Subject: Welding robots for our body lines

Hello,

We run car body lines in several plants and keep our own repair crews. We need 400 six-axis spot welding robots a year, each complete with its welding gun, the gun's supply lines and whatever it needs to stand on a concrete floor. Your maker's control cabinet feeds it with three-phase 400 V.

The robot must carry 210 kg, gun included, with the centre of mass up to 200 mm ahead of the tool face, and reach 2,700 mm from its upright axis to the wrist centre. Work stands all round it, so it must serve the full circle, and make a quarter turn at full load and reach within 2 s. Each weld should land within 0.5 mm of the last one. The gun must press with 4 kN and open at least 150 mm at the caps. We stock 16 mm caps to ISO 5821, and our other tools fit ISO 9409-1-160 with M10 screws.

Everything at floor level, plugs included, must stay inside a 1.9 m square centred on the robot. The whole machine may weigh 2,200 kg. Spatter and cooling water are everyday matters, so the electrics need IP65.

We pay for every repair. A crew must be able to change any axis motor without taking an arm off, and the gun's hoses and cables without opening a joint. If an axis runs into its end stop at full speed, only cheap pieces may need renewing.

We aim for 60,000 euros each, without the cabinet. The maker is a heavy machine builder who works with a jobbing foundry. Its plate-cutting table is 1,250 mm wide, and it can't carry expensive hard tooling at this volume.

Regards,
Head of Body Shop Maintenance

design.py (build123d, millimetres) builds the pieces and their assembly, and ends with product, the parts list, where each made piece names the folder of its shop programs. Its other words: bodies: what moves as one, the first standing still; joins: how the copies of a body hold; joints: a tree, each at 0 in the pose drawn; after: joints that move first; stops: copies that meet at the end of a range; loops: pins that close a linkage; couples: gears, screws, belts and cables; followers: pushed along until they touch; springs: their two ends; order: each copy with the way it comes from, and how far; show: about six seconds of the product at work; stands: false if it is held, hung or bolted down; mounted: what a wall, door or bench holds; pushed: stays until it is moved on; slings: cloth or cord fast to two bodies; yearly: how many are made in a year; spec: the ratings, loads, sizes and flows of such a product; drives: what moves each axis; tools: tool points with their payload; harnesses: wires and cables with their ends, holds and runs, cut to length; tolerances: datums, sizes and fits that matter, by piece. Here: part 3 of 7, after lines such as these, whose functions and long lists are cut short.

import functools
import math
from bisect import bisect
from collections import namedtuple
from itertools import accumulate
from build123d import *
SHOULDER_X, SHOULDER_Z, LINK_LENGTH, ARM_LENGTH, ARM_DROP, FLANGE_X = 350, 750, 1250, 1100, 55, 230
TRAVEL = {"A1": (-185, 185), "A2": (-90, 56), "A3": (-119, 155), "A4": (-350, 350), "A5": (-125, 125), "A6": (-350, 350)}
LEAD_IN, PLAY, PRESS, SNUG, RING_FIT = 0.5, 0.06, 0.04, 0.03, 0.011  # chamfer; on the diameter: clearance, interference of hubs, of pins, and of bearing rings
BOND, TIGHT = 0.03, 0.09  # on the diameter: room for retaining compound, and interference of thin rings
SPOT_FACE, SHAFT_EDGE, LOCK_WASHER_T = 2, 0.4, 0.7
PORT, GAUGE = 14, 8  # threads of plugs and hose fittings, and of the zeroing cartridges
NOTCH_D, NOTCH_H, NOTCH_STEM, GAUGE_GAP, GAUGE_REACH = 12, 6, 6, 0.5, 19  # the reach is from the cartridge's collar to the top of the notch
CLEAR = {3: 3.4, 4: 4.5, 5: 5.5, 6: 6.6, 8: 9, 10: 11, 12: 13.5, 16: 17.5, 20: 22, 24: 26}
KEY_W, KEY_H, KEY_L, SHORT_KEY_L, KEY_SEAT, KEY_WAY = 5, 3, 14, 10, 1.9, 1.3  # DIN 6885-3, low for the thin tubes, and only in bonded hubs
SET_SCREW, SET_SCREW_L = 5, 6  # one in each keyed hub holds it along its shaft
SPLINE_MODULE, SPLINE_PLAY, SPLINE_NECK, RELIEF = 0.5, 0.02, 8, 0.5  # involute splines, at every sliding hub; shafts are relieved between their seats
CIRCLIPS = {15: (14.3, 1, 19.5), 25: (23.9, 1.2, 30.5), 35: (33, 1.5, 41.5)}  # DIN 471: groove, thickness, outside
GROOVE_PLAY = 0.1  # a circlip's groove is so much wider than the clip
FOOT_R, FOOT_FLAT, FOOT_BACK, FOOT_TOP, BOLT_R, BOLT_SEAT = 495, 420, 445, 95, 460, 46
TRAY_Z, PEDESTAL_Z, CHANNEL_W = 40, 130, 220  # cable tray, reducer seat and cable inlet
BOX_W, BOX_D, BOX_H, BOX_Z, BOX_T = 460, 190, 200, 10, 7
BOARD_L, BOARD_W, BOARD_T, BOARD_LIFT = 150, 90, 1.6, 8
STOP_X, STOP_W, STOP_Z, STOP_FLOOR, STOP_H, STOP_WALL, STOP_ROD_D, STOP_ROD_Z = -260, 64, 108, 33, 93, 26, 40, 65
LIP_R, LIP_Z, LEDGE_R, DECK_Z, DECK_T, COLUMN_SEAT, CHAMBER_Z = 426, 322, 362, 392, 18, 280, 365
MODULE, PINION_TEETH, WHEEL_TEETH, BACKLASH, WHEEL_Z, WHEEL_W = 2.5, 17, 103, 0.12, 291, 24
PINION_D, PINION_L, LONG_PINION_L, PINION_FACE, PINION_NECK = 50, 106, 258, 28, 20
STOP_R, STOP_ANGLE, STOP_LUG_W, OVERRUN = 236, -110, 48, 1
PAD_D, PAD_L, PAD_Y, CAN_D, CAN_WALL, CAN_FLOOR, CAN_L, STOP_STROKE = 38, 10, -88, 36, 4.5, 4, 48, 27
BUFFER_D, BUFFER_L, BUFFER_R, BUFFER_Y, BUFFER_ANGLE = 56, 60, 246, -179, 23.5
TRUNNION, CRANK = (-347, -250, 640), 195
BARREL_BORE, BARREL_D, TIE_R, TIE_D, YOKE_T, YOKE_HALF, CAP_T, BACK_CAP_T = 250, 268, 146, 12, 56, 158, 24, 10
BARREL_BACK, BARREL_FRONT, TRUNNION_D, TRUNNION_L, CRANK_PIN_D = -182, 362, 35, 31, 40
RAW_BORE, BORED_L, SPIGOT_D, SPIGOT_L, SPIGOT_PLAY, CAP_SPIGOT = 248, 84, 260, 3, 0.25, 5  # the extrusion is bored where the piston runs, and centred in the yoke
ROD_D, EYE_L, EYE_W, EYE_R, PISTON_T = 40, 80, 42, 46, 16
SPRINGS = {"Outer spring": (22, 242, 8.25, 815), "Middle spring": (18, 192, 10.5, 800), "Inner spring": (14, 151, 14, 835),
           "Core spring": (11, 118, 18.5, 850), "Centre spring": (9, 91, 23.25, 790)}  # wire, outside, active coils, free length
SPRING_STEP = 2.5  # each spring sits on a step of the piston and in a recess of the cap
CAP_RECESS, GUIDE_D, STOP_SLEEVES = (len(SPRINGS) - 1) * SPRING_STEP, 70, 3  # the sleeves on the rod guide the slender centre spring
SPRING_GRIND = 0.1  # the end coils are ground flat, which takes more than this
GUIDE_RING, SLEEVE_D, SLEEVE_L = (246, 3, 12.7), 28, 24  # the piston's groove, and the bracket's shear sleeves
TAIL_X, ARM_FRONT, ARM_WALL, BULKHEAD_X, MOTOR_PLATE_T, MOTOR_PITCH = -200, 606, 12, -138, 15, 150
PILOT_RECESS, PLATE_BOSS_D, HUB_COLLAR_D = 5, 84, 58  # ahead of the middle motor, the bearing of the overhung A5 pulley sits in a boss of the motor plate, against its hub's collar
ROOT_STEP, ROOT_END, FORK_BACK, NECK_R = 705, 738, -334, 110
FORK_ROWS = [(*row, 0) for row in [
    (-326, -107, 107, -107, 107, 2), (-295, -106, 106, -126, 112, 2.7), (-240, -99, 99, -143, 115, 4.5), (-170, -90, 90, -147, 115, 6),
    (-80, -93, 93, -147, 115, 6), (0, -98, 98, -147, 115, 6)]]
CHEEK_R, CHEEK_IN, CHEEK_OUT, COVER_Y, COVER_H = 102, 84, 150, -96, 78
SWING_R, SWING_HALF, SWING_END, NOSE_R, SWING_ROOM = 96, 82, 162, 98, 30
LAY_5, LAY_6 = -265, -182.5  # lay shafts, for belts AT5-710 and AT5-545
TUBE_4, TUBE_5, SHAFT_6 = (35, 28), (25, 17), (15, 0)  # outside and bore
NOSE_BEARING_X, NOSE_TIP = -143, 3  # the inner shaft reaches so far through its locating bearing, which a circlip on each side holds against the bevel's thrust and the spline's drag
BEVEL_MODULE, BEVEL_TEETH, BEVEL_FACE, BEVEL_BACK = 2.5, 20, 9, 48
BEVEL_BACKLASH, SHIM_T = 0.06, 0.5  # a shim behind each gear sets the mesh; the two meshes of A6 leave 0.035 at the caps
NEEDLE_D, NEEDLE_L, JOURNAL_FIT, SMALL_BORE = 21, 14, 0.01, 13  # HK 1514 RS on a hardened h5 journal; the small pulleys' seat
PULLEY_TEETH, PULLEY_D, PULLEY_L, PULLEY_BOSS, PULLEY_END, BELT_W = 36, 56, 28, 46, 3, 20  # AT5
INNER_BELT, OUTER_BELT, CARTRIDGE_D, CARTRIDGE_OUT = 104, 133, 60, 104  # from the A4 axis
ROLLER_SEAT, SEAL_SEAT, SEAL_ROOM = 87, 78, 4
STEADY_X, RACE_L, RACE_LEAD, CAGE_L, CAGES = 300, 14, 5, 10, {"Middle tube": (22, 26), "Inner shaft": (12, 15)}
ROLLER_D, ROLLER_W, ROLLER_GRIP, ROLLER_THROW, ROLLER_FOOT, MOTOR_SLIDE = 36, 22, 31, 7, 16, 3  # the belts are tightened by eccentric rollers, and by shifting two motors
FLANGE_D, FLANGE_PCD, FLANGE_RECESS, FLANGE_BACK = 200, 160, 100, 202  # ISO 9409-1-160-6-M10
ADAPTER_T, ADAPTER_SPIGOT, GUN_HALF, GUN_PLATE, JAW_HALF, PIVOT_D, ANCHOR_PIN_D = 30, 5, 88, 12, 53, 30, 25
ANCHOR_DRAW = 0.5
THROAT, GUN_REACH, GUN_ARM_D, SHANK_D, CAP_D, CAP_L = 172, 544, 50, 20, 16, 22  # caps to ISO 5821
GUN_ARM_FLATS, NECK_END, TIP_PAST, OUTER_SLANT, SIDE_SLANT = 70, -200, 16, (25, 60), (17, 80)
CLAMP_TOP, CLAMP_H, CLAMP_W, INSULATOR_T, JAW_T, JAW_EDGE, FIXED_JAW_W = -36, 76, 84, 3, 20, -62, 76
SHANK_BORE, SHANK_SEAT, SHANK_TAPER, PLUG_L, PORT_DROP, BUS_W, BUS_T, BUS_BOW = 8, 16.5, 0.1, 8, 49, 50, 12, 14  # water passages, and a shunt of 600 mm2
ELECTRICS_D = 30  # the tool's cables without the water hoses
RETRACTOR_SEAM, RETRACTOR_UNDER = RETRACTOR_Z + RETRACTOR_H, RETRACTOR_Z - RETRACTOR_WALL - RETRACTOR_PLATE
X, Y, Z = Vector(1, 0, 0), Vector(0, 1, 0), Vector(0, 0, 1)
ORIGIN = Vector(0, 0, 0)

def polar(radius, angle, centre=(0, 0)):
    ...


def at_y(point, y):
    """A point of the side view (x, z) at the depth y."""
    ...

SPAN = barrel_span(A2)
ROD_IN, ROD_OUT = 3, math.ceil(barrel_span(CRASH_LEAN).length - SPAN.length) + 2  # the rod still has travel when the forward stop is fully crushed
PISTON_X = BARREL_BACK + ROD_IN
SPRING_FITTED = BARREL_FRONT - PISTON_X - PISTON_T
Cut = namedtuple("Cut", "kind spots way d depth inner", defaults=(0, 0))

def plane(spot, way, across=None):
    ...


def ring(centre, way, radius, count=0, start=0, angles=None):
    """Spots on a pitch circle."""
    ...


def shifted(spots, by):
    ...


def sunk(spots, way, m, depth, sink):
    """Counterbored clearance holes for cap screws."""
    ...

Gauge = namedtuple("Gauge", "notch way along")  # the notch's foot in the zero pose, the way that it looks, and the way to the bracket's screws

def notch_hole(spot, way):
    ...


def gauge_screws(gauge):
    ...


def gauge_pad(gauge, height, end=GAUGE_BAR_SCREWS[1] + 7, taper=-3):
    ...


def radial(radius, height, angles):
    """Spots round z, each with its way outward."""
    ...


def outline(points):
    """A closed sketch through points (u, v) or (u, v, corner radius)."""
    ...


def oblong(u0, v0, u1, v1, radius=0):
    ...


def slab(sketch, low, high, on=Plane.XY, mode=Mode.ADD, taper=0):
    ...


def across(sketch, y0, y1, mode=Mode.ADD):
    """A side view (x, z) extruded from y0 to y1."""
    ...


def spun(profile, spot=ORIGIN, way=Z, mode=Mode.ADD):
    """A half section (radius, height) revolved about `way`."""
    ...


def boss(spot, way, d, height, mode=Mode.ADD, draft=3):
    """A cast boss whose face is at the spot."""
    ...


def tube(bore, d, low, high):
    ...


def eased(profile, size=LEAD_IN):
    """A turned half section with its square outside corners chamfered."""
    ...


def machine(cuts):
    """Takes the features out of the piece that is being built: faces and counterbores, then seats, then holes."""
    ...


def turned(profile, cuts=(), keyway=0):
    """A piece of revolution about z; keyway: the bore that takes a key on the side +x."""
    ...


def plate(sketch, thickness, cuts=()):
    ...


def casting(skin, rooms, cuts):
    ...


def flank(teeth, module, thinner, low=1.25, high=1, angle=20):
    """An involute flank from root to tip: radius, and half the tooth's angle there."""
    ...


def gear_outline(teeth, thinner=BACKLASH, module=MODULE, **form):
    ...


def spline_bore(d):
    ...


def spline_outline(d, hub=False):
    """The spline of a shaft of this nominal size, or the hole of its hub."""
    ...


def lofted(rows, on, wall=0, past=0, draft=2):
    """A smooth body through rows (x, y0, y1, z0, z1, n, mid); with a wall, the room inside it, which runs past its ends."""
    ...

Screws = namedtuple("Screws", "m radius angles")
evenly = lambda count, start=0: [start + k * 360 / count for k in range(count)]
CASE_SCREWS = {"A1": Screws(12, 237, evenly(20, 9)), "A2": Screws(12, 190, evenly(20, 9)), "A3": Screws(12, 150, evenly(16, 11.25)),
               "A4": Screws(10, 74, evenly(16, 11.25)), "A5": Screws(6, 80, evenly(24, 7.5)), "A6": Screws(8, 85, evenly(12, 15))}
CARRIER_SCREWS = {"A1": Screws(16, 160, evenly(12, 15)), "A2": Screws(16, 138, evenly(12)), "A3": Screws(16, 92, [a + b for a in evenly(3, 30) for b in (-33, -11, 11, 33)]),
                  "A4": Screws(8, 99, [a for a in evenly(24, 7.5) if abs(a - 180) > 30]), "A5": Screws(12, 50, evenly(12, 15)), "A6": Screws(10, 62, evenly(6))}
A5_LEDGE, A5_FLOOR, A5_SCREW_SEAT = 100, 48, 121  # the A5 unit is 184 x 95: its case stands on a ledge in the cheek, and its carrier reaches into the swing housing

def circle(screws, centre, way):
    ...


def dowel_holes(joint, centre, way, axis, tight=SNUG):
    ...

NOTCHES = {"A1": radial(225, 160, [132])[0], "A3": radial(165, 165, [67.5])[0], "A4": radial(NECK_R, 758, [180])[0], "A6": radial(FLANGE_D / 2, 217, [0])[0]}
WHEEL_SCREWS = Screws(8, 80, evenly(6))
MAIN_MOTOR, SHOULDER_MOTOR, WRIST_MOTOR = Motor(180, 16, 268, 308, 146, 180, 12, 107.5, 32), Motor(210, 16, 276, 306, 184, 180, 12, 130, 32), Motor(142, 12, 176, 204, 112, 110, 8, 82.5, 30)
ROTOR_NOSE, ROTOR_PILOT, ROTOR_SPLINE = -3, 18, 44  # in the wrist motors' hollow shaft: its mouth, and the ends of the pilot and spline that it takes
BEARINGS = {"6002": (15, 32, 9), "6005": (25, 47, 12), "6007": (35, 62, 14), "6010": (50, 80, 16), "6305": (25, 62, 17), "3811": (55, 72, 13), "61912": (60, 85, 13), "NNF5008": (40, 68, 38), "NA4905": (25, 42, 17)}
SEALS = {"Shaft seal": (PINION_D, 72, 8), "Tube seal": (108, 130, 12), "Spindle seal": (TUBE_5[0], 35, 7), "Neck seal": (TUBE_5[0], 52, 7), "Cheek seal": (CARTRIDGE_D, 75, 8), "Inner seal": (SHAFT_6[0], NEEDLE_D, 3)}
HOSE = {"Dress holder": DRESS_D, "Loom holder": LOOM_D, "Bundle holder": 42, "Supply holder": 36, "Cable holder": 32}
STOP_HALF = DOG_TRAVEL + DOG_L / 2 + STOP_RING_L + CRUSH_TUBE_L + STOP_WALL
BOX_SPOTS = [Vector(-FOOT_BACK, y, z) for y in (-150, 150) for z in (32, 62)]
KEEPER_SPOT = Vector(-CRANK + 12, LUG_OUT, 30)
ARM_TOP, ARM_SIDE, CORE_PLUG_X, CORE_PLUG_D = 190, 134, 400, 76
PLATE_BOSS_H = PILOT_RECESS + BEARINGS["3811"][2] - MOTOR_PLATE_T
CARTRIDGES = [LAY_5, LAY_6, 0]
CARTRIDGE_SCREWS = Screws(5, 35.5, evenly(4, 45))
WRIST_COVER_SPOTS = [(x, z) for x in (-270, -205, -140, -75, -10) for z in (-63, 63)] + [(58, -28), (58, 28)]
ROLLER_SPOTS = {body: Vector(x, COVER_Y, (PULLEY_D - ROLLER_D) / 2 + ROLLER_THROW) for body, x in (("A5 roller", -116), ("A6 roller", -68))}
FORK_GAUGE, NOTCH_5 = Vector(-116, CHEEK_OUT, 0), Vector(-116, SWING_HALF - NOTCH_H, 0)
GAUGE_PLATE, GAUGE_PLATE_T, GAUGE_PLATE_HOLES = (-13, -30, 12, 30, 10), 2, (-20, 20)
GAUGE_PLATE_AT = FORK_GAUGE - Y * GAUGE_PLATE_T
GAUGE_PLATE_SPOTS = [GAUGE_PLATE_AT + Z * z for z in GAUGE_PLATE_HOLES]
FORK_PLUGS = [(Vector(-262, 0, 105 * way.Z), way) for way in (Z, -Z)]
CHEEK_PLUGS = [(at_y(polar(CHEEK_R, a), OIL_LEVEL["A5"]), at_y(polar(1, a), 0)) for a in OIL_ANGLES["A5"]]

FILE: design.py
# The swing housing's nose meets a pad in each slope of the fork's crotch, a degree past the range of A5, and can squeeze it 6 mm.
# The pad lies in a pocket, and its screws hold the ears of its steel back, low down and beside the nose
CROTCH, WRIST_PAD_T, WRIST_PAD_BACK, WRIST_PAD_SINK, WRIST_PAD_HOLES = ((-168, 52), (-222, 130)), 15, 3, 8, (-52, 52)
WRIST_PAD_HALF, WRIST_PAD_EAR, WRIST_PAD_W, WRIST_PAD_SWING = 42, 60, 32, 2
CROTCH_WAY = (at_y(CROTCH[1], 0) - at_y(CROTCH[0], 0)).normalized()
WRIST_PADS = [((at_y(CROTCH[0], 0) + CROTCH_WAY * 24 - Y.cross(CROTCH_WAY) * WRIST_PAD_SINK).rotate(Axis.X, turn), Y.cross(CROTCH_WAY).rotate(Axis.X, turn)) for turn in evenly(2)]
FORK_CUTS = [
    Cut("pad", [X * FORK_BACK], -X, 2 * NECK_R, 0, 50), Cut("seat", [X * FORK_BACK], -X, 160, 4, 50), Cut("seat", [X * (FORK_BACK + 4)], -X, 62 + BOND, 17, 50),
    Cut("seat", [X * (NOSE_BEARING_X - BEARINGS["6002"][2])], -X, BEARINGS["6002"][1] + BOND, BEARINGS["6002"][2]), Cut("seat", [X * NOSE_BEARING_X], -X, 26, NOSE_TIP + 1),
    Cut("tap", circle(CARRIER_SCREWS["A4"], X * FORK_BACK, X), -X, 8, 18),
    dowel_holes("A4 carrier", X * (FORK_BACK + 4), -X, X),
    Cut("seat", [Y * CHEEK_OUT], Y, 184, CHEEK_OUT - A5_LEDGE, 140), Cut("seat", [Y * A5_LEDGE], Y, 148, A5_LEDGE - CHEEK_IN, 148), Cut("tap", circle(CASE_SCREWS["A5"], Y * A5_LEDGE, Y), Y, 6, A5_LEDGE - CHEEK_IN),
    Cut("pad", [Vector(-100, COVER_Y, 0)], -Y, 444), Cut("seat", [Vector(x, COVER_Y, 0) for x in CARTRIDGES], -Y, CARTRIDGE_D, 24, CARTRIDGE_D), Cut("tap", list(ROLLER_SPOTS.values()), -Y, 6, -COVER_Y - CHEEK_IN),
    Cut("tap", [p for x in CARTRIDGES for p in circle(CARTRIDGE_SCREWS, Vector(x, COVER_Y, 0), -Y)] + [at_y(s, COVER_Y) for s in WRIST_COVER_SPOTS], -Y, 5, 12),
    Cut("tap", [GAUGE_PLATE_AT], Y, GAUGE, 10), Cut("drill", [GAUGE_PLATE_AT], Y, 6.2, GAUGE_PLATE_AT.Y - CHEEK_IN), Cut("tap", GAUGE_PLATE_SPOTS, Y, 5, 12),
    *[Cut("tap", [spot], way, PORT, 30) for spot, way in FORK_PLUGS], *[Cut("tap", [spot], way, PORT, CHEEK_R - 91) for spot, way in CHEEK_PLUGS],
    *[Cut("tap", [spot + Y * y for y in WRIST_PAD_HOLES], way, 5, 8.5) for spot, way in WRIST_PADS]]


@functools.cache
def fork_skin():
    with BuildPart() as skin:
        add(lofted(FORK_ROWS, Plane.XZ, draft=0))
        spun([(0, -120), (CHEEK_R, -120), (CHEEK_R, CHEEK_OUT, 9), (0, CHEEK_OUT)], ORIGIN, Y)
        across(oblong(FORK_BACK, -130, 130, 130), COVER_Y, -130, Mode.SUBTRACT)
        spun(tube(0, 2 * NECK_R, FORK_BACK, FORK_BACK + 11), ORIGIN, X)
        slab(oblong(*GAUGE_PLATE), 0, -8, plane(GAUGE_PLATE_AT, Y), taper=-3)
        for spot, way in FORK_PLUGS:
            boss(spot, way, 30, 12)
    return skin.part


def wrist_pad_plan(half, more=0):
    return oblong(-half - more, -WRIST_PAD_W / 2 - more, half + more, WRIST_PAD_W / 2 + more, 4 + more)

@functools.cache
def fork_rooms():
    with BuildPart() as rooms:
        across(outline([(-306, -76, 14), (-222, -76, 20), (-182, -40, 20), (-152, -31, 6), (-152, 31, 6), (-182, 40, 20), (-222, 76, 20), (-306, 76, 14)]), -74, 60)  # gear chamber
        slab(outline([(-305, 50), (-200, 50), (-200, 97), (-128, 97, 10), (-128, 131, 10), (-240, 128, 60), (-305, 92, 10)]), -52, 52)
        spun(tube(0, 56, FORK_BACK - 6, -300), ORIGIN, X)
        across(outline([(130, -130), (130, 130), CROTCH[1], (*CROTCH[0], 30), (-130, 26, 20), (-130, -26, 20), (CROTCH[0][0], -CROTCH[0][1], 30), (CROTCH[1][0], -CROTCH[1][1])]), -CHEEK_IN, CHEEK_IN)
        for spot, way in WRIST_PADS:
            slab(wrist_pad_plan(WRIST_PAD_EAR, 3), 0, WRIST_PAD_T, plane(spot, way, Y))
        for end in TRAVEL["A5"]:  # the cheeks' edges are relieved for the nose's rim while it squeezes a pad
            way = at_y(polar(1, end + math.copysign(OVERRUN + WRIST_PAD_SWING, end)), 0)
            with BuildSketch(plane(way * (SWING_END - 32), way, Y)):
                Circle(NOSE_R + 2)
                Rectangle(3 * NOSE_R, 124, mode=Mode.INTERSECT)
            extrude(amount=60)
    return rooms.part


def make_fork():
    return casting(fork_skin(), fork_rooms(), FORK_CUTS)


GAUGE_PLATE_CUTS = [Cut("drill", [Z * GAUGE_PLATE_T], Z, CLEAR[GAUGE], GAUGE_PLATE_T), Cut("drill", [Vector(0, v, GAUGE_PLATE_T) for v in GAUGE_PLATE_HOLES], Z, CLEAR[5], GAUGE_PLATE_T)]


def make_gauge_plate():
    """It guards the cheek where the probe is screwed on."""
    return plate(oblong(*GAUGE_PLATE), GAUGE_PLATE_T, GAUGE_PLATE_CUTS)


def make_wrist_pad():
    with BuildPart() as pad:
        slab(wrist_pad_plan(WRIST_PAD_EAR), 0, WRIST_PAD_BACK)
        slab(wrist_pad_plan(WRIST_PAD_HALF), WRIST_PAD_BACK, WRIST_PAD_T)
        machine([Cut("drill", [X * u for u in WRIST_PAD_HOLES], -Z, CLEAR[5], WRIST_PAD_BACK)])
    return pad.part


WRIST_COVER_CUTS = sunk([Vector(x, z, 9) for x, z in WRIST_COVER_SPOTS], Z, 5, 9, 1)
WRIST_COVER_RIM, WRIST_COVER_DOME, WRIST_COVER_WALL = (-321, -71, 72, 71, 56), (-318, -55, 53, 55, 52), 6


def dome(u0, v0, u1, v1, radius, low, high, edge, less=0):
    with BuildPart() as shape:
        slab(oblong(u0 + less, v0 + less, u1 - less, v1 - less, radius - less), low, high - less, taper=3)
        fillet(shape.edges().group_by(Axis.Z)[-1], edge - less)
    return shape.part


@functools.cache
def wrist_cover_skin():
    with BuildPart() as skin:
        slab(oblong(*WRIST_COVER_RIM), 0, 9, taper=3)
        add(dome(*WRIST_COVER_DOME, 1, COVER_H, 16))
    return skin.part


def wrist_cover_room():
    return dome(*WRIST_COVER_DOME, -4, COVER_H, 16, WRIST_COVER_WALL)


def make_wrist_cover():
    return casting(wrist_cover_skin(), wrist_cover_room(), WRIST_COVER_CUTS)


GAUGE_6 = Gauge(Vector(NOTCHES["A6"][0].Z, FLANGE_D / 2, 0), Y, -X)
SWING_PLUGS = [(at_y(polar(SWING_R, a), 0), at_y(polar(1, a), 0)) for a in (-120, 120)]
SWING_CUTS = [
    Cut("pad", [Y * SWING_HALF], Y, 170, 0, 130), Cut("seat", [Y * SWING_HALF], Y, 146, SWING_HALF - A5_FLOOR, 30),
    Cut("tap", circle(CARRIER_SCREWS["A5"], Y * A5_FLOOR, Y), Y, 12, A5_FLOOR - SWING_ROOM), dowel_holes("Swing housing", Y * A5_FLOOR, Y, Y, 0),
    Cut("pad", [Y * -SWING_HALF], -Y, 170, 0, 62), Cut("seat", [Y * -SWING_HALF], -Y, 85 + BOND, 13, 62), Cut("seat", [Y * (13 - SWING_HALF)], -Y, SEALS["Cheek seal"][1], 8.5, 62),
    Cut("pad", [X * SWING_END], X, 2 * NOSE_R, 0, 130), Cut("seat", [X * SWING_END], X, 140, 57.2, 50), Cut("seat", [X * 104.8], X, 62 + BOND, 16.8, 50),
    Cut("tap", circle(CASE_SCREWS["A6"], X * SWING_END, X), X, 8, 15), gauge_screws(GAUGE_6), notch_hole(NOTCH_5, Y), *[Cut("tap", [spot], way, PORT, 19) for spot, way in SWING_PLUGS]]


@functools.cache
def swing_skin():
    with BuildPart() as skin:
        spun([(0, -SWING_HALF), (SWING_R, -SWING_HALF, 8), (SWING_R, SWING_HALF, 8), (0, SWING_HALF)], ORIGIN, Y)
        spun([(0, 10), (80, 10), (80, 131, 10), (NOSE_R, 150, 2), (NOSE_R, SWING_END), (0, SWING_END)], ORIGIN, X)
        gauge_pad(GAUGE_6, 40, taper=0)
        across(oblong(NOTCH_5.X - 9, -10, 8 - SWING_R, 10, 6), NOTCH_5.Y - 18, NOTCH_5.Y)
    return skin.part


@functools.cache
def swing_rooms():
    with BuildPart() as rooms:
        spun([(0, -90), (34, -90), (34, -57), (78, -57, 12), (78, SWING_ROOM, 12), (18, SWING_ROOM), (18, 90), (0, 90)], ORIGIN, Y)
        spun(tube(0, 56, 60, 112), ORIGIN, X)
    return rooms.part


def make_swing_housing():
    return casting(swing_skin(), swing_rooms(), SWING_CUTS)


TOOL_SCREWS = Screws(10, FLANGE_PCD / 2, evenly(6, 30))
TOOL_PIN = polar(FLANGE_PCD / 2, 0)
FLANGE = [(0, FLANGE_BACK), (75 + PLAY / 2, FLANGE_BACK), (75 + PLAY / 2, 194), (84, 194), (84, 208), (FLANGE_D / 2, 208), (FLANGE_D / 2, FLANGE_X), (FLANGE_RECESS / 2, FLANGE_X),
          (FLANGE_RECESS / 2, FLANGE_X - 8), (0, FLANGE_X - 8)]
FLANGE_CUTS = [*sunk(circle(CARRIER_SCREWS["A6"], Z * FLANGE_X, Z), Z, 10, 28, 12), Cut("tap", circle(TOOL_SCREWS, Z * FLANGE_X, Z), Z, 10, 14), Cut("ream", [Vector(*TOOL_PIN, FLANGE_X)], Z, 10, 12),
               notch_hole(*NOTCHES["A6"])]


def make_tool_flange():
    return turned(FLANGE, FLANGE_CUTS)


# ================================================================ gears, shafts and pulleys
def pinion_profile(length):
    tip, shoulder, bore = MODULE * (PINION_TEETH / 2 + 1), PINION_FACE + PINION_NECK - length, (MAIN_MOTOR.shaft - PRESS / 2) / 2
    return [(0, -length), (tip, -length), (tip, shoulder), (PINION_D / 2, shoulder), (PINION_D / 2, -6), (bore, -6), (bore, -52), (0, -52)]


PINION_NECK_D = 35
PINION_KEYWAY = (10, MAIN_MOTOR.shaft / 2 + 3.3, -44, -6)  # DIN 6885-1: width, depth from the axis, from, to


def make_pinion(length=PINION_L):
    width, depth, low, high = PINION_KEYWAY
    with BuildPart() as pinion:
        spun(eased(pinion_profile(length)))
        spun(tube(PINION_NECK_D, 2 * PINION_D, 0, PINION_NECK), Z * (PINION_FACE - length), mode=Mode.SUBTRACT)  # the hob runs out here
        with BuildSketch() as gaps:
            Circle(PINION_D)
            add(gear_outline(PINION_TEETH), mode=Mode.SUBTRACT)
        slab(gaps.sketch, -length, PINION_FACE - length, mode=Mode.SUBTRACT)
        slab(oblong(0, -width / 2, depth, width / 2), low, high, mode=Mode.SUBTRACT)
    return pinion.part


def make_long_pinion():
    return make_pinion(LONG_PINION_L)


WHEEL_CUTS = [Cut("seat", [ORIGIN], -Z, 136, WHEEL_W, 120), *sunk(circle(WHEEL_SCREWS, Z * WHEEL_W, Z), Z, 8, WHEEL_W, 9)]


def make_centre_gear():
    with BuildPart() as gear:
        slab(gear_outline(WHEEL_TEETH), 0, WHEEL_W)
        machine(WHEEL_CUTS)
    return gear.part


BEVEL_R = BEVEL_MODULE * BEVEL_TEETH / 2
BEVEL_SMALL = 1 - BEVEL_FACE / (BEVEL_R * math.sqrt(2))


def on_back_cone(height, share=1):
    """(radius, z) of a point so far above the pitch cone at the teeth's large end, or that share of the way there from the apex."""
    return share * (BEVEL_R + height / math.sqrt(2)), share * (BEVEL_R - height / math.sqrt(2))


def bevel_profile(shaft):
    bore, toe, heel = (shaft + RING_FIT + BOND) / 2, on_back_cone(-5, BEVEL_SMALL), on_back_cone(-5)
    return [(bore, toe[1]), toe, on_back_cone(BEVEL_MODULE, BEVEL_SMALL), on_back_cone(BEVEL_MODULE), heel, (heel[0], BEVEL_BACK - 10), (16, BEVEL_BACK - 10), (16, BEVEL_BACK - SHIM_T), (bore, BEVEL_BACK - SHIM_T)]


def bevel_flank():
    """One side of the gap that lies about +x, at the large end, from the root to past the tip."""
    teeth, points = BEVEL_TEETH * math.sqrt(2), []
    for radius, half in flank(teeth, BEVEL_MODULE, BEVEL_BACKLASH / 2, high=1.1):
        out, aside = polar(radius, 180 / teeth - half)
        r, z = on_back_cone(out - BEVEL_MODULE * teeth / 2)
        points.append(Vector(r, aside, z))
    return points


def set_screw_hole(port, shaft):
    spot, way = port
    return Cut("tap", [spot], way, SET_SCREW, spot.dot(way) - shaft / 2 + 0.5)


BEVEL_PORT, PULLEY_PORT = radial(on_back_cone(-5)[0], BEVEL_BACK - 14.5, [90])[0], radial(PULLEY_D / 2, 9, [95])[0]


def make_bevel_gear(shaft):
    """The slight curve of the Zerol teeth is left out."""
    side = bevel_flank()
    corners = side + [Vector(p.X, -p.Y, p.Z) for p in side[::-1]]
    gap = Solid.make_loft([Wire.make_polygon([p * share for p in corners]) for share in (BEVEL_SMALL - 0.06, 1.06)], ruled=True)
    with BuildPart() as gear:
        add(turned(bevel_profile(shaft), [set_screw_hole(BEVEL_PORT, shaft)], shaft))
        with PolarLocations(0, BEVEL_TEETH):
            add(gap, mode=Mode.SUBTRACT)
    return gear.part


def pulley_profile(shaft):
    bore, nose, hub, r = (shaft + RING_FIT + BOND) / 2, shaft / 2 + 3.5, PULLEY_BOSS / 2, PULLEY_D / 2
    half = [(bore, 0), (nose, 0), (nose, 1), (hub, 1), (hub, PULLEY_END), (r, PULLEY_END)]
    rear = [(bore, PULLEY_END), (r, PULLEY_END)] if shaft == TUBE_4[0] else half  # the large bore takes no flanges, and ends with its teeth
    return half + [(radius, PULLEY_L - z) for radius, z in rear[::-1]]


def pulley_teeth():
    r, step = PULLEY_D / 2, 360 / PULLEY_TEETH
    return [polar(radius, (k + share) * step) for k in range(PULLEY_TEETH) for radius, share in ((r, -0.14), (r, 0.14), (r - 1.2, 0.24), (r - 1.2, 0.76))]


PULLEY_BORES = {"Pulley": TUBE_5[0], "Small bore pulley": SMALL_BORE, "Large bore pulley": TUBE_4[0]}


def make_pulley(shaft):
    with BuildPart() as pulley:
        add(turned(pulley_profile(shaft), [set_screw_hole(PULLEY_PORT, shaft)], shaft))
        slab(outline(pulley_teeth()), -1, PULLEY_L + 1, mode=Mode.INTERSECT)
    return pulley.part


PULLEY_FLANGE_CUTS = [Cut("seat", [Z * 2], Z, PULLEY_BOSS - TIGHT, 2, PULLEY_BOSS - 1)]


def make_pulley_flange(cuts=PULLEY_FLANGE_CUTS):
    with BuildPart() as flange:
        spun(tube(PULLEY_BOSS - 1, PULLEY_D + 7, 0, 2))
        machine(cuts)
    return flange.part


def ring_seat(d, end):
    return [(d + RING_FIT, end)]


def clip_groove(d, start):
    return [(CIRCLIPS[d][0], start + CIRCLIPS[d][1] + GROOVE_PLAY)]


def spline_end(d, start, end):
    """The neck in which the hob runs out, and the spline."""
    return [(d - 3, start), (d - RELIEF, end)]


def motor_stub(belt):
    low = MOTOR_FACE - belt
    return Shaft(0, low, [*ring_seat(SMALL_BORE, low + PULLEY_L), (20, ROTOR_NOSE), *ring_seat(SHAFT_6[0], ROTOR_PILOT), *spline_end(SHAFT_6[0], ROTOR_PILOT + SPLINE_NECK, ROTOR_SPLINE)],
                 [(low + PULLEY_L / 2, KEY_L)], -1)


# The long shafts are measured back from their bevel gear's apex or from the wrist centre.
# steps: (diameter, up to); keys: (middle, length); spline: which step; cups: the depth of the seat for a needle bearing or seal in each end; race: the hardened length
Shaft = namedtuple("Shaft", "bore low steps keys spline cups race", defaults=(None, (0, 0), None))
BELT_5, BELT_4, MOTOR_FACE = TAIL_X + 2 + PULLEY_L, TAIL_X + 4 + 2 * PULLEY_L, TAIL_X - MOTOR_PLATE_T  # front faces of the pulleys
back = lambda x, apex=0: ARM_LENGTH + apex - x
GEAR_KEY, TOE, JOURNAL, OUTPUT_SEAT = (34, KEY_L), 22, SHAFT_6[0] - JOURNAL_FIT, 88
NECK_SEAL_AT, SEAL_TRACK = 68, (SEAL_SEAT - 3, ROLLER_SEAT)
HUB_5, MOTOR_6, SPINDLE_END = back(BELT_5, LAY_5), back(MOTOR_FACE, LAY_6), INNER_BELT + PULLEY_L
CLIP_AT = {"Outer tube tail": (TUBE_4[0], back(BULKHEAD_X) - BEARINGS["6007"][2] - CIRCLIPS[35][1]), "Middle tube nose": (TUBE_5[0], BEVEL_BACK + BEARINGS["6305"][2]),
           "Inner shaft nose": (SHAFT_6[0], BEVEL_BACK), "Cross shaft": (SHAFT_6[0], -80), **{f"{kind} spindle": (TUBE_5[0], BEVEL_BACK + BEARINGS["6005"][2]) for kind in ("Short", "Lay", "Long")}}
clipped = lambda name: [*ring_seat(*CLIP_AT[name]), *clip_groove(*CLIP_AT[name])]
NOSE_SEAT, HUB_SEAT = LAY_6 - NOSE_BEARING_X, back(TAIL_X + PLATE_BOSS_H, LAY_5)  # front faces of the bearings on the inner shaft and the spline hub
NOSE_CLIPS = (NOSE_SEAT - CIRCLIPS[15][1], NOSE_SEAT + BEARINGS["6002"][2])
NOSE_GROOVES = [step for start in (NOSE_CLIPS[0] - GROOVE_PLAY, NOSE_CLIPS[1]) for step in (*ring_seat(SHAFT_6[0], start), *clip_groove(SHAFT_6[0], start))]
# Each long shaft is two plain drawn lengths between a turned nose, steady and tail, all friction-welded and dressed flush, then straightened
Plain = namedtuple("Plain", "d bore low high steady")
PLAIN_4, PLAIN_5, PLAIN_6 = (Plain(d - 2 * RELIEF, bore, *ends) for (d, bore), ends in ((TUBE_4, (464, 1176, 100)), (TUBE_5, (100, 970, 58)), (SHAFT_6, (149, 1085, 90))))
LONG_SHAFTS = {"Outer tube": PLAIN_4, "Middle tube": PLAIN_5, "Inner shaft": PLAIN_6}
APEXES = {"Outer tube": 0, "Middle tube": LAY_5, "Inner shaft": LAY_6}
CAGE_AT = {name: back(STEADY_X, apex) for name, apex in APEXES.items()}
SHAFT_LIST = {
    "Outer tube nose": Shaft(TUBE_4[1], back(698), [(TUBE_4[0] - RELIEF, back(660)), (TUBE_4[0] - 3, back(660) + SPLINE_NECK), (PLAIN_4.d, PLAIN_4.low)], [], 0),
    "Outer tube tail": Shaft(TUBE_4[1], PLAIN_4.high, [(PLAIN_4.d, back(BULKHEAD_X + 20)), *clipped("Outer tube tail"), *ring_seat(TUBE_4[0], back(BELT_4) + PULLEY_L)], [(back(BELT_4) + PULLEY_L / 2, KEY_L)]),
    "Middle tube nose": Shaft(TUBE_5[1], TOE - SEAL_ROOM, [*clipped("Middle tube nose"), *ring_seat(TUBE_5[0], 80), (PLAIN_5.d, PLAIN_5.low)], [(42, SHORT_KEY_L)], cups=(SEAL_ROOM + NEEDLE_L, 0), race=(NECK_SEAL_AT, 80)),
    "Middle tube tail": Shaft(TUBE_5[1], PLAIN_5.high, [(PLAIN_5.d, HUB_5 - SPLINE_NECK), *spline_end(TUBE_5[0], HUB_5, HUB_5 + 38)], [], -1),
    "Inner shaft nose": Shaft(0, NOSE_SEAT - NOSE_TIP, [*NOSE_GROOVES, *clipped("Inner shaft nose"), (JOURNAL, 124), (PLAIN_6.d, PLAIN_6.low)], [GEAR_KEY], race=(98, 124)),
    "Inner shaft tail": Shaft(0, PLAIN_6.high, [(PLAIN_6.d, MOTOR_6 - 5), (JOURNAL, MOTOR_6 + ROTOR_PILOT), *spline_end(SHAFT_6[0], MOTOR_6 + ROTOR_PILOT + SPLINE_NECK, MOTOR_6 + ROTOR_SPLINE)], [], -1),
    "Cross shaft": Shaft(0, -110, [*clipped("Cross shaft"), (JOURNAL, OUTER_BELT), *ring_seat(SMALL_BORE, OUTER_BELT + PULLEY_L)], [(-96, KEY_L), (OUTER_BELT + PULLEY_L / 2, KEY_L)], race=(TOE - 2 * SEAL_ROOM, OUTER_BELT)),
    "Long motor stub": motor_stub(BELT_4),
    "Short motor stub": motor_stub(BELT_5),
    "Spline hub": Shaft(spline_bore(TUBE_5[0]) - 0.2, HUB_5, [*ring_seat(TUBE_4[0], HUB_5 + PULLEY_L - PULLEY_END), (HUB_COLLAR_D, HUB_SEAT), *ring_seat(BEARINGS["3811"][0], HUB_SEAT + BEARINGS["3811"][2])], [(HUB_5 + PULLEY_L / 2, KEY_L)]),
    "Output spindle": Shaft(0, TOE, [*ring_seat(TUBE_5[0], BEVEL_BACK), (30, OUTPUT_SEAT), *ring_seat(TUBE_5[0], 116), *spline_end(TUBE_5[0], 116 + SPLINE_NECK, 161)], [GEAR_KEY], -1),
    "Short spindle": Shaft(TUBE_5[1], TOE - SEAL_ROOM, [*clipped("Short spindle"), *ring_seat(TUBE_5[0], SPINDLE_END)], [GEAR_KEY, (INNER_BELT + 7, SHORT_KEY_L)], cups=(SEAL_ROOM, NEEDLE_L), race=SEAL_TRACK),
    "Lay spindle": Shaft(TUBE_5[1], TOE, [*clipped("Lay spindle"), *ring_seat(TUBE_5[0], SPINDLE_END)], [GEAR_KEY, (INNER_BELT + PULLEY_L / 2, KEY_L)], race=SEAL_TRACK),
    "Long spindle": Shaft(TUBE_5[1], TOE, [*clipped("Long spindle"), *ring_seat(TUBE_5[0], OUTER_BELT + PULLEY_L)], [GEAR_KEY, (OUTER_BELT + PULLEY_L / 2, KEY_L)], race=SEAL_TRACK)}


def shaft_steps(name):
    """Diameter, from, to."""
    shaft = SHAFT_LIST[name]
    return [(d, low, high) for (_, low), (d, high) in zip([(0, shaft.low), *shaft.steps], shaft.steps)]


def shaft_profile(name, steps):
    shaft, side = SHAFT_LIST[name], [(d / 2, z) for d, low, high in steps for z in (low, high)]
    (first, low), (final, high), bore, cup = side[0], side[-1], shaft.bore / 2, NEEDLE_D / 2
    mouth = lambda end, depth: [(cup, end), (cup, end + depth), (bore, end + depth)] if depth else [(bore, end)]
    inside = mouth(high, -shaft.cups[1]) + mouth(low, shaft.cups[0])[::-1]
    toe, tip = (shaft.steps[k][0] / 2 - SHAFT_EDGE for k in (0, -1))
    return [(toe, low), (first, low + first - toe), *side[1:-1], (final, high - final + tip), (tip, high), *inside]


def ground(d, low, high):
    """A ground diameter with a lead-in at each end."""
    return [(d / 2 - 0.3, low), (d / 2, low + 1.5), (d / 2, high - 1.5), (d / 2 - 0.3, high)]


def make_shaft(name):
    steps, spline = shaft_steps(name), SHAFT_LIST[name].spline
    with BuildPart() as shaft:
        spun(shaft_profile(name, steps))
        for middle, length in SHAFT_LIST[name].keys:
            with BuildSketch(Plane.YZ.offset(next(round(d) for d, low, high in steps if low < middle < high) / 2 - KEY_SEAT)), Locations((0, middle)):
                SlotOverall(length + 0.2, KEY_W, rotation=90)
            extrude(amount=KEY_H, mode=Mode.SUBTRACT)
        if spline is not None:
            d, low, high = steps[spline]
            with BuildSketch() as gaps:
                Circle(d)
                add(spline_outline(d + RELIEF), mode=Mode.SUBTRACT)
            slab(gaps.sketch, low, high, mode=Mode.SUBTRACT)
        if name == "Spline hub":
            slab(spline_outline(TUBE_5[0], True), steps[0][1], steps[-1][2], mode=Mode.SUBTRACT)
    return shaft.part


def steady_ends(name):
    plain = LONG_SHAFTS[name]
    return [(plain.low + plain.high + side * plain.steady) / 2 for side in (-1, 1)]


def make_plain_length(name):
    plain = LONG_SHAFTS[name]
    with BuildPart() as length:
        spun(tube(plain.bore, plain.d, plain.low, steady_ends(name)[0]))
    return length.part


def steady_profile(name, inner=None):
    """Its bore narrows, with a lead-in at each end, to the race for the cage on the shaft inside it."""
    plain, (low, high) = LONG_SHAFTS[name], steady_ends(name)
    if not inner:
        return tube(plain.bore, plain.d, low, high)
    lead_in = [(plain.bore / 2, RACE_L / 2 + RACE_LEAD), (CAGES[inner][1] / 2, RACE_L / 2)]
    race = [(r, CAGE_AT[name] + side * z) for side in (1, -1) for r, z in lead_in[::side]]
    return tube(plain.bore, plain.d, low, high) + race


STEADIES = {name: steady_profile(name, inner) for name, inner in zip(LONG_SHAFTS, [*CAGES, None])}
CAGE_GROOVES = {name: (bore - JOURNAL_FIT, CAGE_AT[name] - CAGE_L / 2 - 0.1, CAGE_AT[name] + CAGE_L / 2 + 0.1) for name, (bore, _) in CAGES.items()}


def make_steady(name):
    with BuildPart() as steady:
        spun(STEADIES[name])
        if name in CAGE_GROOVES:
            d, low, high = CAGE_GROOVES[name]
            spun(tube(d, 2 * d, low, high), mode=Mode.SUBTRACT)
    return steady.part


def make_needle_cage(bore, d):
    """One of its two halves."""
    with BuildPart() as cage:
        spun(tube(bore + 0.02, d - 0.03, -CAGE_L / 2, CAGE_L / 2))
        slab(oblong(-d, -d, 0.1, d), -CAGE_L / 2, CAGE_L / 2, mode=Mode.SUBTRACT)
    return cage.part


def headed_pin(d, length, head, thickness):
    return [(0, -length), ((d - PLAY / 3) / 2, -length), ((d - PLAY / 3) / 2, 0), (head / 2, 0), (head / 2, thickness), (0, thickness)]


def tapped_pin(d, length, m, fit=-PLAY):
    return [(0, -length), *ground(d + fit, -length, 0), (0, 0)], [Cut("tap", [ORIGIN], Z, m, 2 * m), Cut("tap", [Z * -length], -Z, m, 2 * m)]


GUN_WIDTH, JAW_WIDTH = 2 * (GUN_HALF + GUN_PLATE), 2 * (JAW_HALF + JAW_T)
ROD_START, STOP_SLEEVE_L = PISTON_X + 40, (BARREL_FRONT + CAP_RECESS - ROD_OUT - PISTON_X - 46) / STOP_SLEEVES
PISTON_STEPS = [(d / 2 - wire - 1, PISTON_T + (k + up) * SPRING_STEP) for k, (wire, d, *_) in enumerate(SPRINGS.values()) for up in (0, 1)]
ROD_L = round(SPAN.length - EYE_L - ROD_START, 2)
CARTRIDGE_R, RING_SEAT = (CARTRIDGE_D - PLAY / 3) / 2, (BEARINGS["6005"][1] + BOND) / 2
NEEDLE_SEAT, LIP_SEAT = (BEARINGS["NA4905"][1] + BOND) / 2, SEALS["Spindle seal"][1] / 2
GUN_ARM_TOP = CLAMP_TOP - INSULATOR_T
GUN_ARM_L, GUN_NECK_L, SHANK_END = GUN_REACH + GUN_ARM_TOP + TIP_PAST, GUN_ARM_TOP - NECK_END, THROAT - GUN_ARM_FLATS / 2 + SHANK_SEAT
TURNED = {  # half section and holes
    "Cartridge": ([(RING_SEAT, BEVEL_BACK), (CARTRIDGE_R - 1, BEVEL_BACK), (CARTRIDGE_R, BEVEL_BACK + 3), (CARTRIDGE_R, -COVER_Y), (41, -COVER_Y), (41, CARTRIDGE_OUT), (NEEDLE_SEAT, CARTRIDGE_OUT), (NEEDLE_SEAT, ROLLER_SEAT),
                   (LIP_SEAT, ROLLER_SEAT), (LIP_SEAT, SEAL_SEAT), (15, SEAL_SEAT), (15, BEVEL_BACK + 22), (20.5, BEVEL_BACK + 22), (20.5, BEVEL_BACK + 12), (RING_SEAT, BEVEL_BACK + 12)],
                  [Cut("drill", circle(CARTRIDGE_SCREWS, Z * CARTRIDGE_OUT, Z), Z, CLEAR[5], 8), Cut("sink", circle(CARTRIDGE_SCREWS, Z * CARTRIDGE_OUT, Z), Z, 9, 5)]),
    "Pulley spacer": (tube(TUBE_5[0] + 0.2, 32, 0, OUTER_BELT - INNER_BELT), []),
    "Roller post": (tube(CLEAR[6] + 0.4, ROLLER_FOOT, 0, OUTER_BELT - INNER_BELT), []),
    "Centre tube": (tube(100, 108 + TIGHT, 112, CHAMBER_Z + 14), []),
    "Cheek cap": ([(0, 143), (60, 143), (60, 136), (65 + PRESS, 136), (65 + PRESS, 143), (70, 143), (70, CHEEK_OUT), (43, CHEEK_OUT), (41, CHEEK_OUT + 3), (0, CHEEK_OUT + 3)], []),
    "Zero notch": ([(0, -8), (NOTCH_STEM / 2, -8), (NOTCH_STEM / 2, 0), (NOTCH_D / 2, 0), (NOTCH_D / 2, NOTCH_H), (0, NOTCH_H)], [Cut("blind", [Z * NOTCH_H], Z, 8, 0.1)]),
    "Stop rod": tapped_pin(STOP_ROD_D, 2 * STOP_HALF, 12),
    "Buffer": ([(0, -16), (5, -16), (5, 0), (BUFFER_D / 2, 0), (BUFFER_D / 2, BUFFER_L), (0, BUFFER_L)], []),
    "Crush can": ([(0, 0), (CAN_D / 2, 0), (CAN_D / 2, CAN_L), (CAN_D / 2 - CAN_WALL, CAN_L), (CAN_D / 2 - CAN_WALL, CAN_FLOOR), (0, CAN_FLOOR)], [Cut("drill", [ORIGIN], -Z, CLEAR[8], CAN_FLOOR)]),
    "Crank pin": (headed_pin(CRANK_PIN_D, 158, 84, 8), [Cut("drill", [Vector(KEEPER_SPOT.X + CRANK, KEEPER_SPOT.Z, 8)], Z, CLEAR[8], 8)]),
    "Piston": ([(16.5, 0), (BARREL_BORE / 2 - 1.2, 0), (BARREL_BORE / 2 - 1.2, PISTON_T), *PISTON_STEPS[:-1], (PISTON_STEPS[-1][0], 46), (ROD_D / 2 + PLAY, 46), (ROD_D / 2 + PLAY, 40), (11, 40), (11, 21), (16.5, 21)], []),
    "Piston rod": (tube(0, ROD_D, 0, ROD_L), [Cut("tap", [ORIGIN], -Z, 20, 36), Cut("tap", [Z * ROD_L], Z, 20, 36)]),
    "Stop sleeve": (tube(ROD_D - TIGHT, GUIDE_D, 0, STOP_SLEEVE_L), []),
    "Pivot pin": tapped_pin(PIVOT_D, GUN_WIDTH, 12, SNUG),
    "Anchor pin": tapped_pin(ANCHOR_PIN_D, GUN_WIDTH - 2 * ANCHOR_DRAW, 12, SNUG),
    "Anchor spacer": (tube(ANCHOR_PIN_D + 0.3, 44, 0, GUN_HALF - FIXED_JAW_W / 2), []),
    "Clevis pin": tapped_pin(16, JAW_WIDTH, 8),
    "Pivot spacer": (tube(PIVOT_D + 0.2, 44, 0, 14.9), []),
    "Electrode shank": ([(SHANK_BORE / 2, CAP_L - 8), (5.6, CAP_L - 8), (6, CAP_L), (6, CAP_L + 2), (CAP_D / 2, CAP_L + 2), (SHANK_D / 2, 60), (SHANK_D / 2, SHANK_END - SHANK_SEAT),
                         ((SHANK_D - SHANK_SEAT * SHANK_TAPER) / 2, SHANK_END), (SHANK_BORE / 2, SHANK_END)], []),
    "Retractor post": (tube(9, 22, 0, RETRACTOR_UNDER - ARM_TOP), [])}
NECKS = {"Piston": [GUIDE_RING]}  # grooves: diameter, from, to


def make_turned(name):
    with BuildPart() as piece:
        add(turned(*TURNED[name]))
        for d, low, high in NECKS.get(name, ()):
            spun(tube(d, 2 * d, low, high), mode=Mode.SUBTRACT)
    return piece.part


# ================================================================ counterbalance
TIE_SPOTS = ring(ORIGIN, Z, TIE_R, 4, 45)

def barrel_outline(more=0, ears=False):
    """A circle with four ribs for the tie rods, blended in."""
    r, rib, blend = BARREL_D / 2 + more, 13 + more, 14
    foot = math.degrees(math.acos(((r + blend) ** 2 + TIE_R ** 2 - (rib + blend) ** 2) / (2 * (r + blend) * TIE_R)))
    with BuildSketch() as shape:
        with BuildLine():
            for a in evenly(4, 45):
                centres = [Vector(polar(r + blend, a + side * foot)) for side in (-1, 1)]
                necks = [c + (Vector(polar(TIE_R, a)) - c).normalized() * blend for c in centres]
                RadiusArc(polar(r, a - foot), necks[0], blend)
                ThreePointArc(necks[0], polar(TIE_R + rib, a), necks[1])
                RadiusArc(necks[1], polar(r, a + foot), blend)
                ThreePointArc(polar(r, a + foot), polar(r, a + 45), polar(r, a + 90 - foot))
        make_face()
        if ears:
            RectangleRounded(2 * YOKE_HALF, 76, 6)
            fillet([v for v in shape.vertices() if abs(math.hypot(v.X, v.Y) - r) < 0.01 and abs(abs(v.Y) - 38) < 0.01], 10)
    return shape.sketch


def tie_holes(height):
    return Cut("drill", shifted(TIE_SPOTS, Z * height), Z, CLEAR[TIE_D], height)


LONG_BARREL_L, SHORT_BARREL_L = BARREL_FRONT - YOKE_T / 2, -BARREL_BACK - YOKE_T / 2


def barrel_cuts(length):
    return [Cut("seat", [Z * -SPIGOT_L], -Z, BARREL_BORE, BORED_L, RAW_BORE), Cut("seat", [Z * length], Z, BARREL_BORE, CAP_SPIGOT + 1 if length == LONG_BARREL_L else length - BORED_L + 5, RAW_BORE)]


def barrel_extrusion(length):
    return plate(barrel_outline(), length, [Cut("drill", [Z * length], Z, RAW_BORE, length), tie_holes(length)])


def make_barrel(length=LONG_BARREL_L):
    with BuildPart() as barrel:
        add(barrel_extrusion(length))
        spun(tube(RAW_BORE, SPIGOT_D - SPIGOT_PLAY, -SPIGOT_L, 0))
        machine(barrel_cuts(length))
    return barrel.part


def make_short_barrel():
    return make_barrel(SHORT_BARREL_L)


SPIGOT_ROOM = SPIGOT_L + 0.3  # only the barrels' shoulders bear
YOKE_CUTS = [*[cut for spot, way in ((ORIGIN, -Z), (Z * YOKE_T, Z)) for cut in (Cut("pad", [spot], way, 2 * TIE_R + 42, 0, RAW_BORE - 8), Cut("seat", [spot], way, SPIGOT_D, SPIGOT_ROOM, RAW_BORE - 8),
                                                                              Cut("seat", [spot - way * SPIGOT_ROOM], way, BARREL_BORE, YOKE_T / 2, BARREL_BORE))], tie_holes(YOKE_T)]
BACK_CAP_CUTS = [tie_holes(BACK_CAP_T), Cut("drill", [Vector(0, -90, BACK_CAP_T)], Z, 8, BACK_CAP_T)]
SPRING_SEATS = [Cut("seat", [Z * ((k - 1) * SPRING_STEP if k else -CAP_SPIGOT)], -Z, d + 2, SPRING_STEP if k else CAP_SPIGOT) for k, (_, d, *_) in enumerate(SPRINGS.values())]
FRONT_CAP_CUTS = [*SPRING_SEATS, tie_holes(CAP_T), Cut("drill", [Vector(0, -31, CAP_T)], Z, 8, CAP_T - CAP_RECESS), Cut("seat", [Z * CAP_T], Z, 44, CAP_T - CAP_RECESS)]
EYE_BEARING_W = BEARINGS["NNF5008"][2]
EYE_CUTS = [Cut("seat", [Z * EYE_W], Z, BEARINGS["NNF5008"][1] + BOND, (EYE_W + EYE_BEARING_W) / 2), Cut("seat", [ORIGIN], -Z, 62, (EYE_W - EYE_BEARING_W) / 2), Cut("tap", [Vector(-EYE_L, 0, EYE_W / 2)], -X, 20, 29)]


def yoke_skin(stock=0):
    """The ring with its two trunnions, which are cast with so much stock."""
    with BuildPart() as skin:
        slab(barrel_outline(5, True), 0, YOKE_T)
        spun(tube(0, TRUNNION_D - SNUG + 2 * stock, -YOKE_HALF - TRUNNION_L, YOKE_HALF + TRUNNION_L), Z * (YOKE_T / 2), X)
    return skin.part


def make_trunnion_yoke():
    with BuildPart() as yoke:
        add(yoke_skin())
        chamfer([e for e in yoke.edges() if abs(e.center().X) > YOKE_HALF + TRUNNION_L - 1], LEAD_IN)
        machine(YOKE_CUTS)
    return yoke.part


def make_back_cap():
    return plate(barrel_outline(4), BACK_CAP_T, BACK_CAP_CUTS)


def make_front_cap():
    with BuildPart() as cap:
        slab(barrel_outline(4), 0, CAP_T)
        spun(tube(0, BARREL_BORE - SPIGOT_PLAY, -CAP_SPIGOT, 0))
        machine(FRONT_CAP_CUTS)
    return cap.part


TIE_NUT_R, TIE_NUT_H = 11.5, 10.8
TIE_NUT_CUTS = [Cut("tap", [Z * TIE_NUT_H], Z, TIE_D, TIE_NUT_H)]


def make_tie_nut():
    """Five-sided, so that no ordinary spanner lets the springs loose."""
    return plate(outline([polar(TIE_NUT_R, a) for a in evenly(5)]), TIE_NUT_H, TIE_NUT_CUTS)


def make_rod_eye():
    with BuildSketch() as shape:
        Circle(EYE_R)
        add(outline([(-EYE_L, -26), polar(EYE_R, -105), polar(EYE_R, 105), (-EYE_L, 26)]))
    return plate(shape.sketch, EYE_W, EYE_CUTS)


def make_spring(name):
    wire, d, *_ = SPRINGS[name]
    with BuildPart() as spring:
        spun(tube(d - 2 * wire, d, SPRING_GRIND, SPRING_GRIND + SPRING_FITTED))
    return spring.part


# ================================================================ connector box
BOX_BACK, BOX_TOP = -FOOT_BACK - BOX_D, BOX_Z + BOX_H
PARTITION_Y, BAY_TOP, BOX_SLOPE, BOX_EDGE_R = -82, 170, 60, 20  # the couplings' bay is lower than the dry room, whose left end slopes at 45 degrees
BOX_STEP, SLOPE_WAY, SLOPE_TANGENT = PARTITION_Y - BOX_T / 2, Vector(0, 1, 1).normalized(), BOX_EDGE_R * math.tan(math.radians(22.5))
SLOPE_START, SLOPE_L, SLOPE_SCREW = BOX_W / 2 - BOX_SLOPE - SLOPE_TANGENT, BOX_SLOPE * math.sqrt(2) - SLOPE_TANGENT, 18
LID_XS, LID_YS = (BOX_BACK + 13, -FOOT_BACK - 13), (BOX_STEP + 13, 72, 145)
LID_PORTS = [([Vector(x, y, BOX_TOP) for x in LID_XS for y in LID_YS], Z), ([Vector(x, BOX_W / 2, BOX_TOP - BOX_SLOPE) + X.cross(SLOPE_WAY) * SLOPE_SCREW for x in LID_XS], SLOPE_WAY)]
BAY_SPOTS = [Vector(x, y, BAY_TOP) for x in LID_XS for y in (13 - BOX_W / 2, BOX_STEP - 15)]
GASKET_T, LID_GAP, LID_T = 6, 4, 3  # the foam is squeezed by a third
BOARD_AT = Vector(BOX_BACK + 70, 135, BOX_Z + 14)
BOARD_HOLES = [(u * (BOARD_L / 2 - 5), v * (BOARD_W / 2 - 5)) for u in (-1, 0, 1) for v in (-1, 1)]
BOARD_SPOTS = [BOARD_AT + Vector(-v, u, 0) for u, v in BOARD_HOLES]
INLETS = {"Motor inlet": (40, 108, 64), "Data inlet": (160, 100, 44), "Weld inlet": (-46, 96, 44), "Gun inlet": (-30, 186, 25), "Control inlet": (110, 186, 25),
          "Flow inlet": (-140, 84, 25), "Return inlet": (-140, 130, 25)}  # y, z, hole
# A wall parts the water couplings' drained bay from the dry room, whose cables leave through a sealed, split entry frame
ENTRY, ENTRY_T, ENTRY_Z = (-74, 28, 120, 114), 19, 71
ENTRY_GLANDS = {"loom": (45, HOSE["Bundle holder"]), "dress": (-34, ELECTRICS_D)}  # y, bore
ENTRY_SPOTS = [Vector(-FOOT_BACK - BOX_T, y, z) for y in (ENTRY[0] + 8, 6, ENTRY[2] - 8) for z in (ENTRY[1] + 6, ENTRY[3] - 6)]
LEDGE_Z = 128
LEDGE_SPOTS = [Vector(9 - FOOT_BACK, y, LEDGE_Z) for y in (-90, 90)]
INLET_CORNERS, INLET_T = [(u, v) for u in (-36, 36) for v in (-52, 52)], 28
INLET_SCREWS = [Vector(BOX_BACK, y + u, z + v) for y, z, hole in INLETS.values() if hole > 30 for u, v in INLET_CORNERS]
BOX_EARTH = Vector(-FOOT_BACK - 110, -10, BOX_Z + BOX_T + 8)  # on a spot-faced boss
EARTH_FACE = Cut("pad", [BOX_EARTH], Z, 24)
BOX_CUTS = [Cut("tap", [BOX_EARTH], Z, 6, 8), *[Cut("tap", spots, way, 6, 14) for spots, way in (*LID_PORTS, (BAY_SPOTS, Z))], Cut("drill", BOX_SPOTS, X, CLEAR[8], BOX_T), Cut("tap", BOARD_SPOTS, Z, 3, 7),
            Cut("tap", shifted(ENTRY_SPOTS, X * BOX_T), X, 5, BOX_T), Cut("tap", LEDGE_SPOTS, Z, 5, 10), Cut("drill", [Vector(x, -190, BOX_Z) for x in (BOX_BACK + 30, -FOOT_BACK - 30)], -Z, 16, BOX_T),
            Cut("tap", INLET_SCREWS, -X, 4, BOX_T + 2), *[Cut("sink" if d > 30 else "tap", [Vector(BOX_BACK, y, z)], -X, d, BOX_T + 1) for y, z, d in INLETS.values()]]


@functools.cache
def box_skin():
    with BuildPart() as skin:
        slab(oblong(BOX_BACK, -BOX_W / 2, -FOOT_BACK, BOX_W / 2, 13), BOX_Z, BOX_TOP)
        slab(outline([(-BOX_W, BAY_TOP), (BOX_STEP, BAY_TOP), (BOX_STEP, BOX_TOP), (BOX_W / 2 - BOX_SLOPE, BOX_TOP, BOX_EDGE_R), (BOX_W / 2 + BOX_SLOPE, BOX_TOP - 2 * BOX_SLOPE), (BOX_W / 2 + BOX_SLOPE, 0), (-BOX_W, 0)]),
             BOX_BACK - 1, 1 - FOOT_BACK, Plane.YZ, Mode.INTERSECT)
        slab(oblong(-FOOT_BACK - 2, -CHANNEL_W / 2, 16 - FOOT_BACK, CHANNEL_W / 2), LEDGE_Z - 10, LEDGE_Z)
    return skin.part


@functools.cache
def box_rooms():
    with BuildPart() as rooms:
        slab(oblong(BOX_BACK + BOX_T, BOX_T - BOX_W / 2, -FOOT_BACK - BOX_T, BOX_W / 2 - BOX_T, 6), BOX_Z + BOX_T, BOX_TOP + 5)
        fillet(rooms.edges().group_by(Axis.Z)[0], 4)
        for spots, way in (*LID_PORTS, (BAY_SPOTS, Z)):
            for spot in spots:
                boss(spot - way * 24, -way, 20, 30, Mode.SUBTRACT)
        boss(BOX_EARTH, Z, 20, 10, Mode.SUBTRACT)
        for spot in BOARD_SPOTS:
            boss(spot, Z, 10, 9, Mode.SUBTRACT)
        slab(oblong(BOX_BACK, PARTITION_Y - BOX_T / 2, -FOOT_BACK, PARTITION_Y + BOX_T / 2), BOX_Z, BOX_TOP + 5, mode=Mode.SUBTRACT)
        for left, right in ((-CHANNEL_W / 2 - 4, PARTITION_Y - BOX_T / 2 - 0.5), (ENTRY[0] + 12, ENTRY[2] - 12)):
            slab(oblong(left, TRAY_Z, right, FOOT_TOP + 6, 10), -FOOT_BACK - 12, -FOOT_BACK + 5, Plane.YZ)
    return rooms.part


def make_connector_box():
    return casting(box_skin(), box_rooms(), BOX_CUTS)


def make_cable_entry():
    """The rubber inserts, with a hole for each cable, are drawn as one bore for each bundle."""
    face = -FOOT_BACK - BOX_T
    with BuildPart() as frame:
        slab(oblong(*ENTRY, 6), face - ENTRY_T, face, Plane.YZ)
        machine([Cut("drill", ENTRY_SPOTS, X, CLEAR[5], ENTRY_T), *[Cut("drill", [Vector(face, y, ENTRY_Z)], X, bore, ENTRY_T) for y, bore in ENTRY_GLANDS.values()]])
    return frame.part
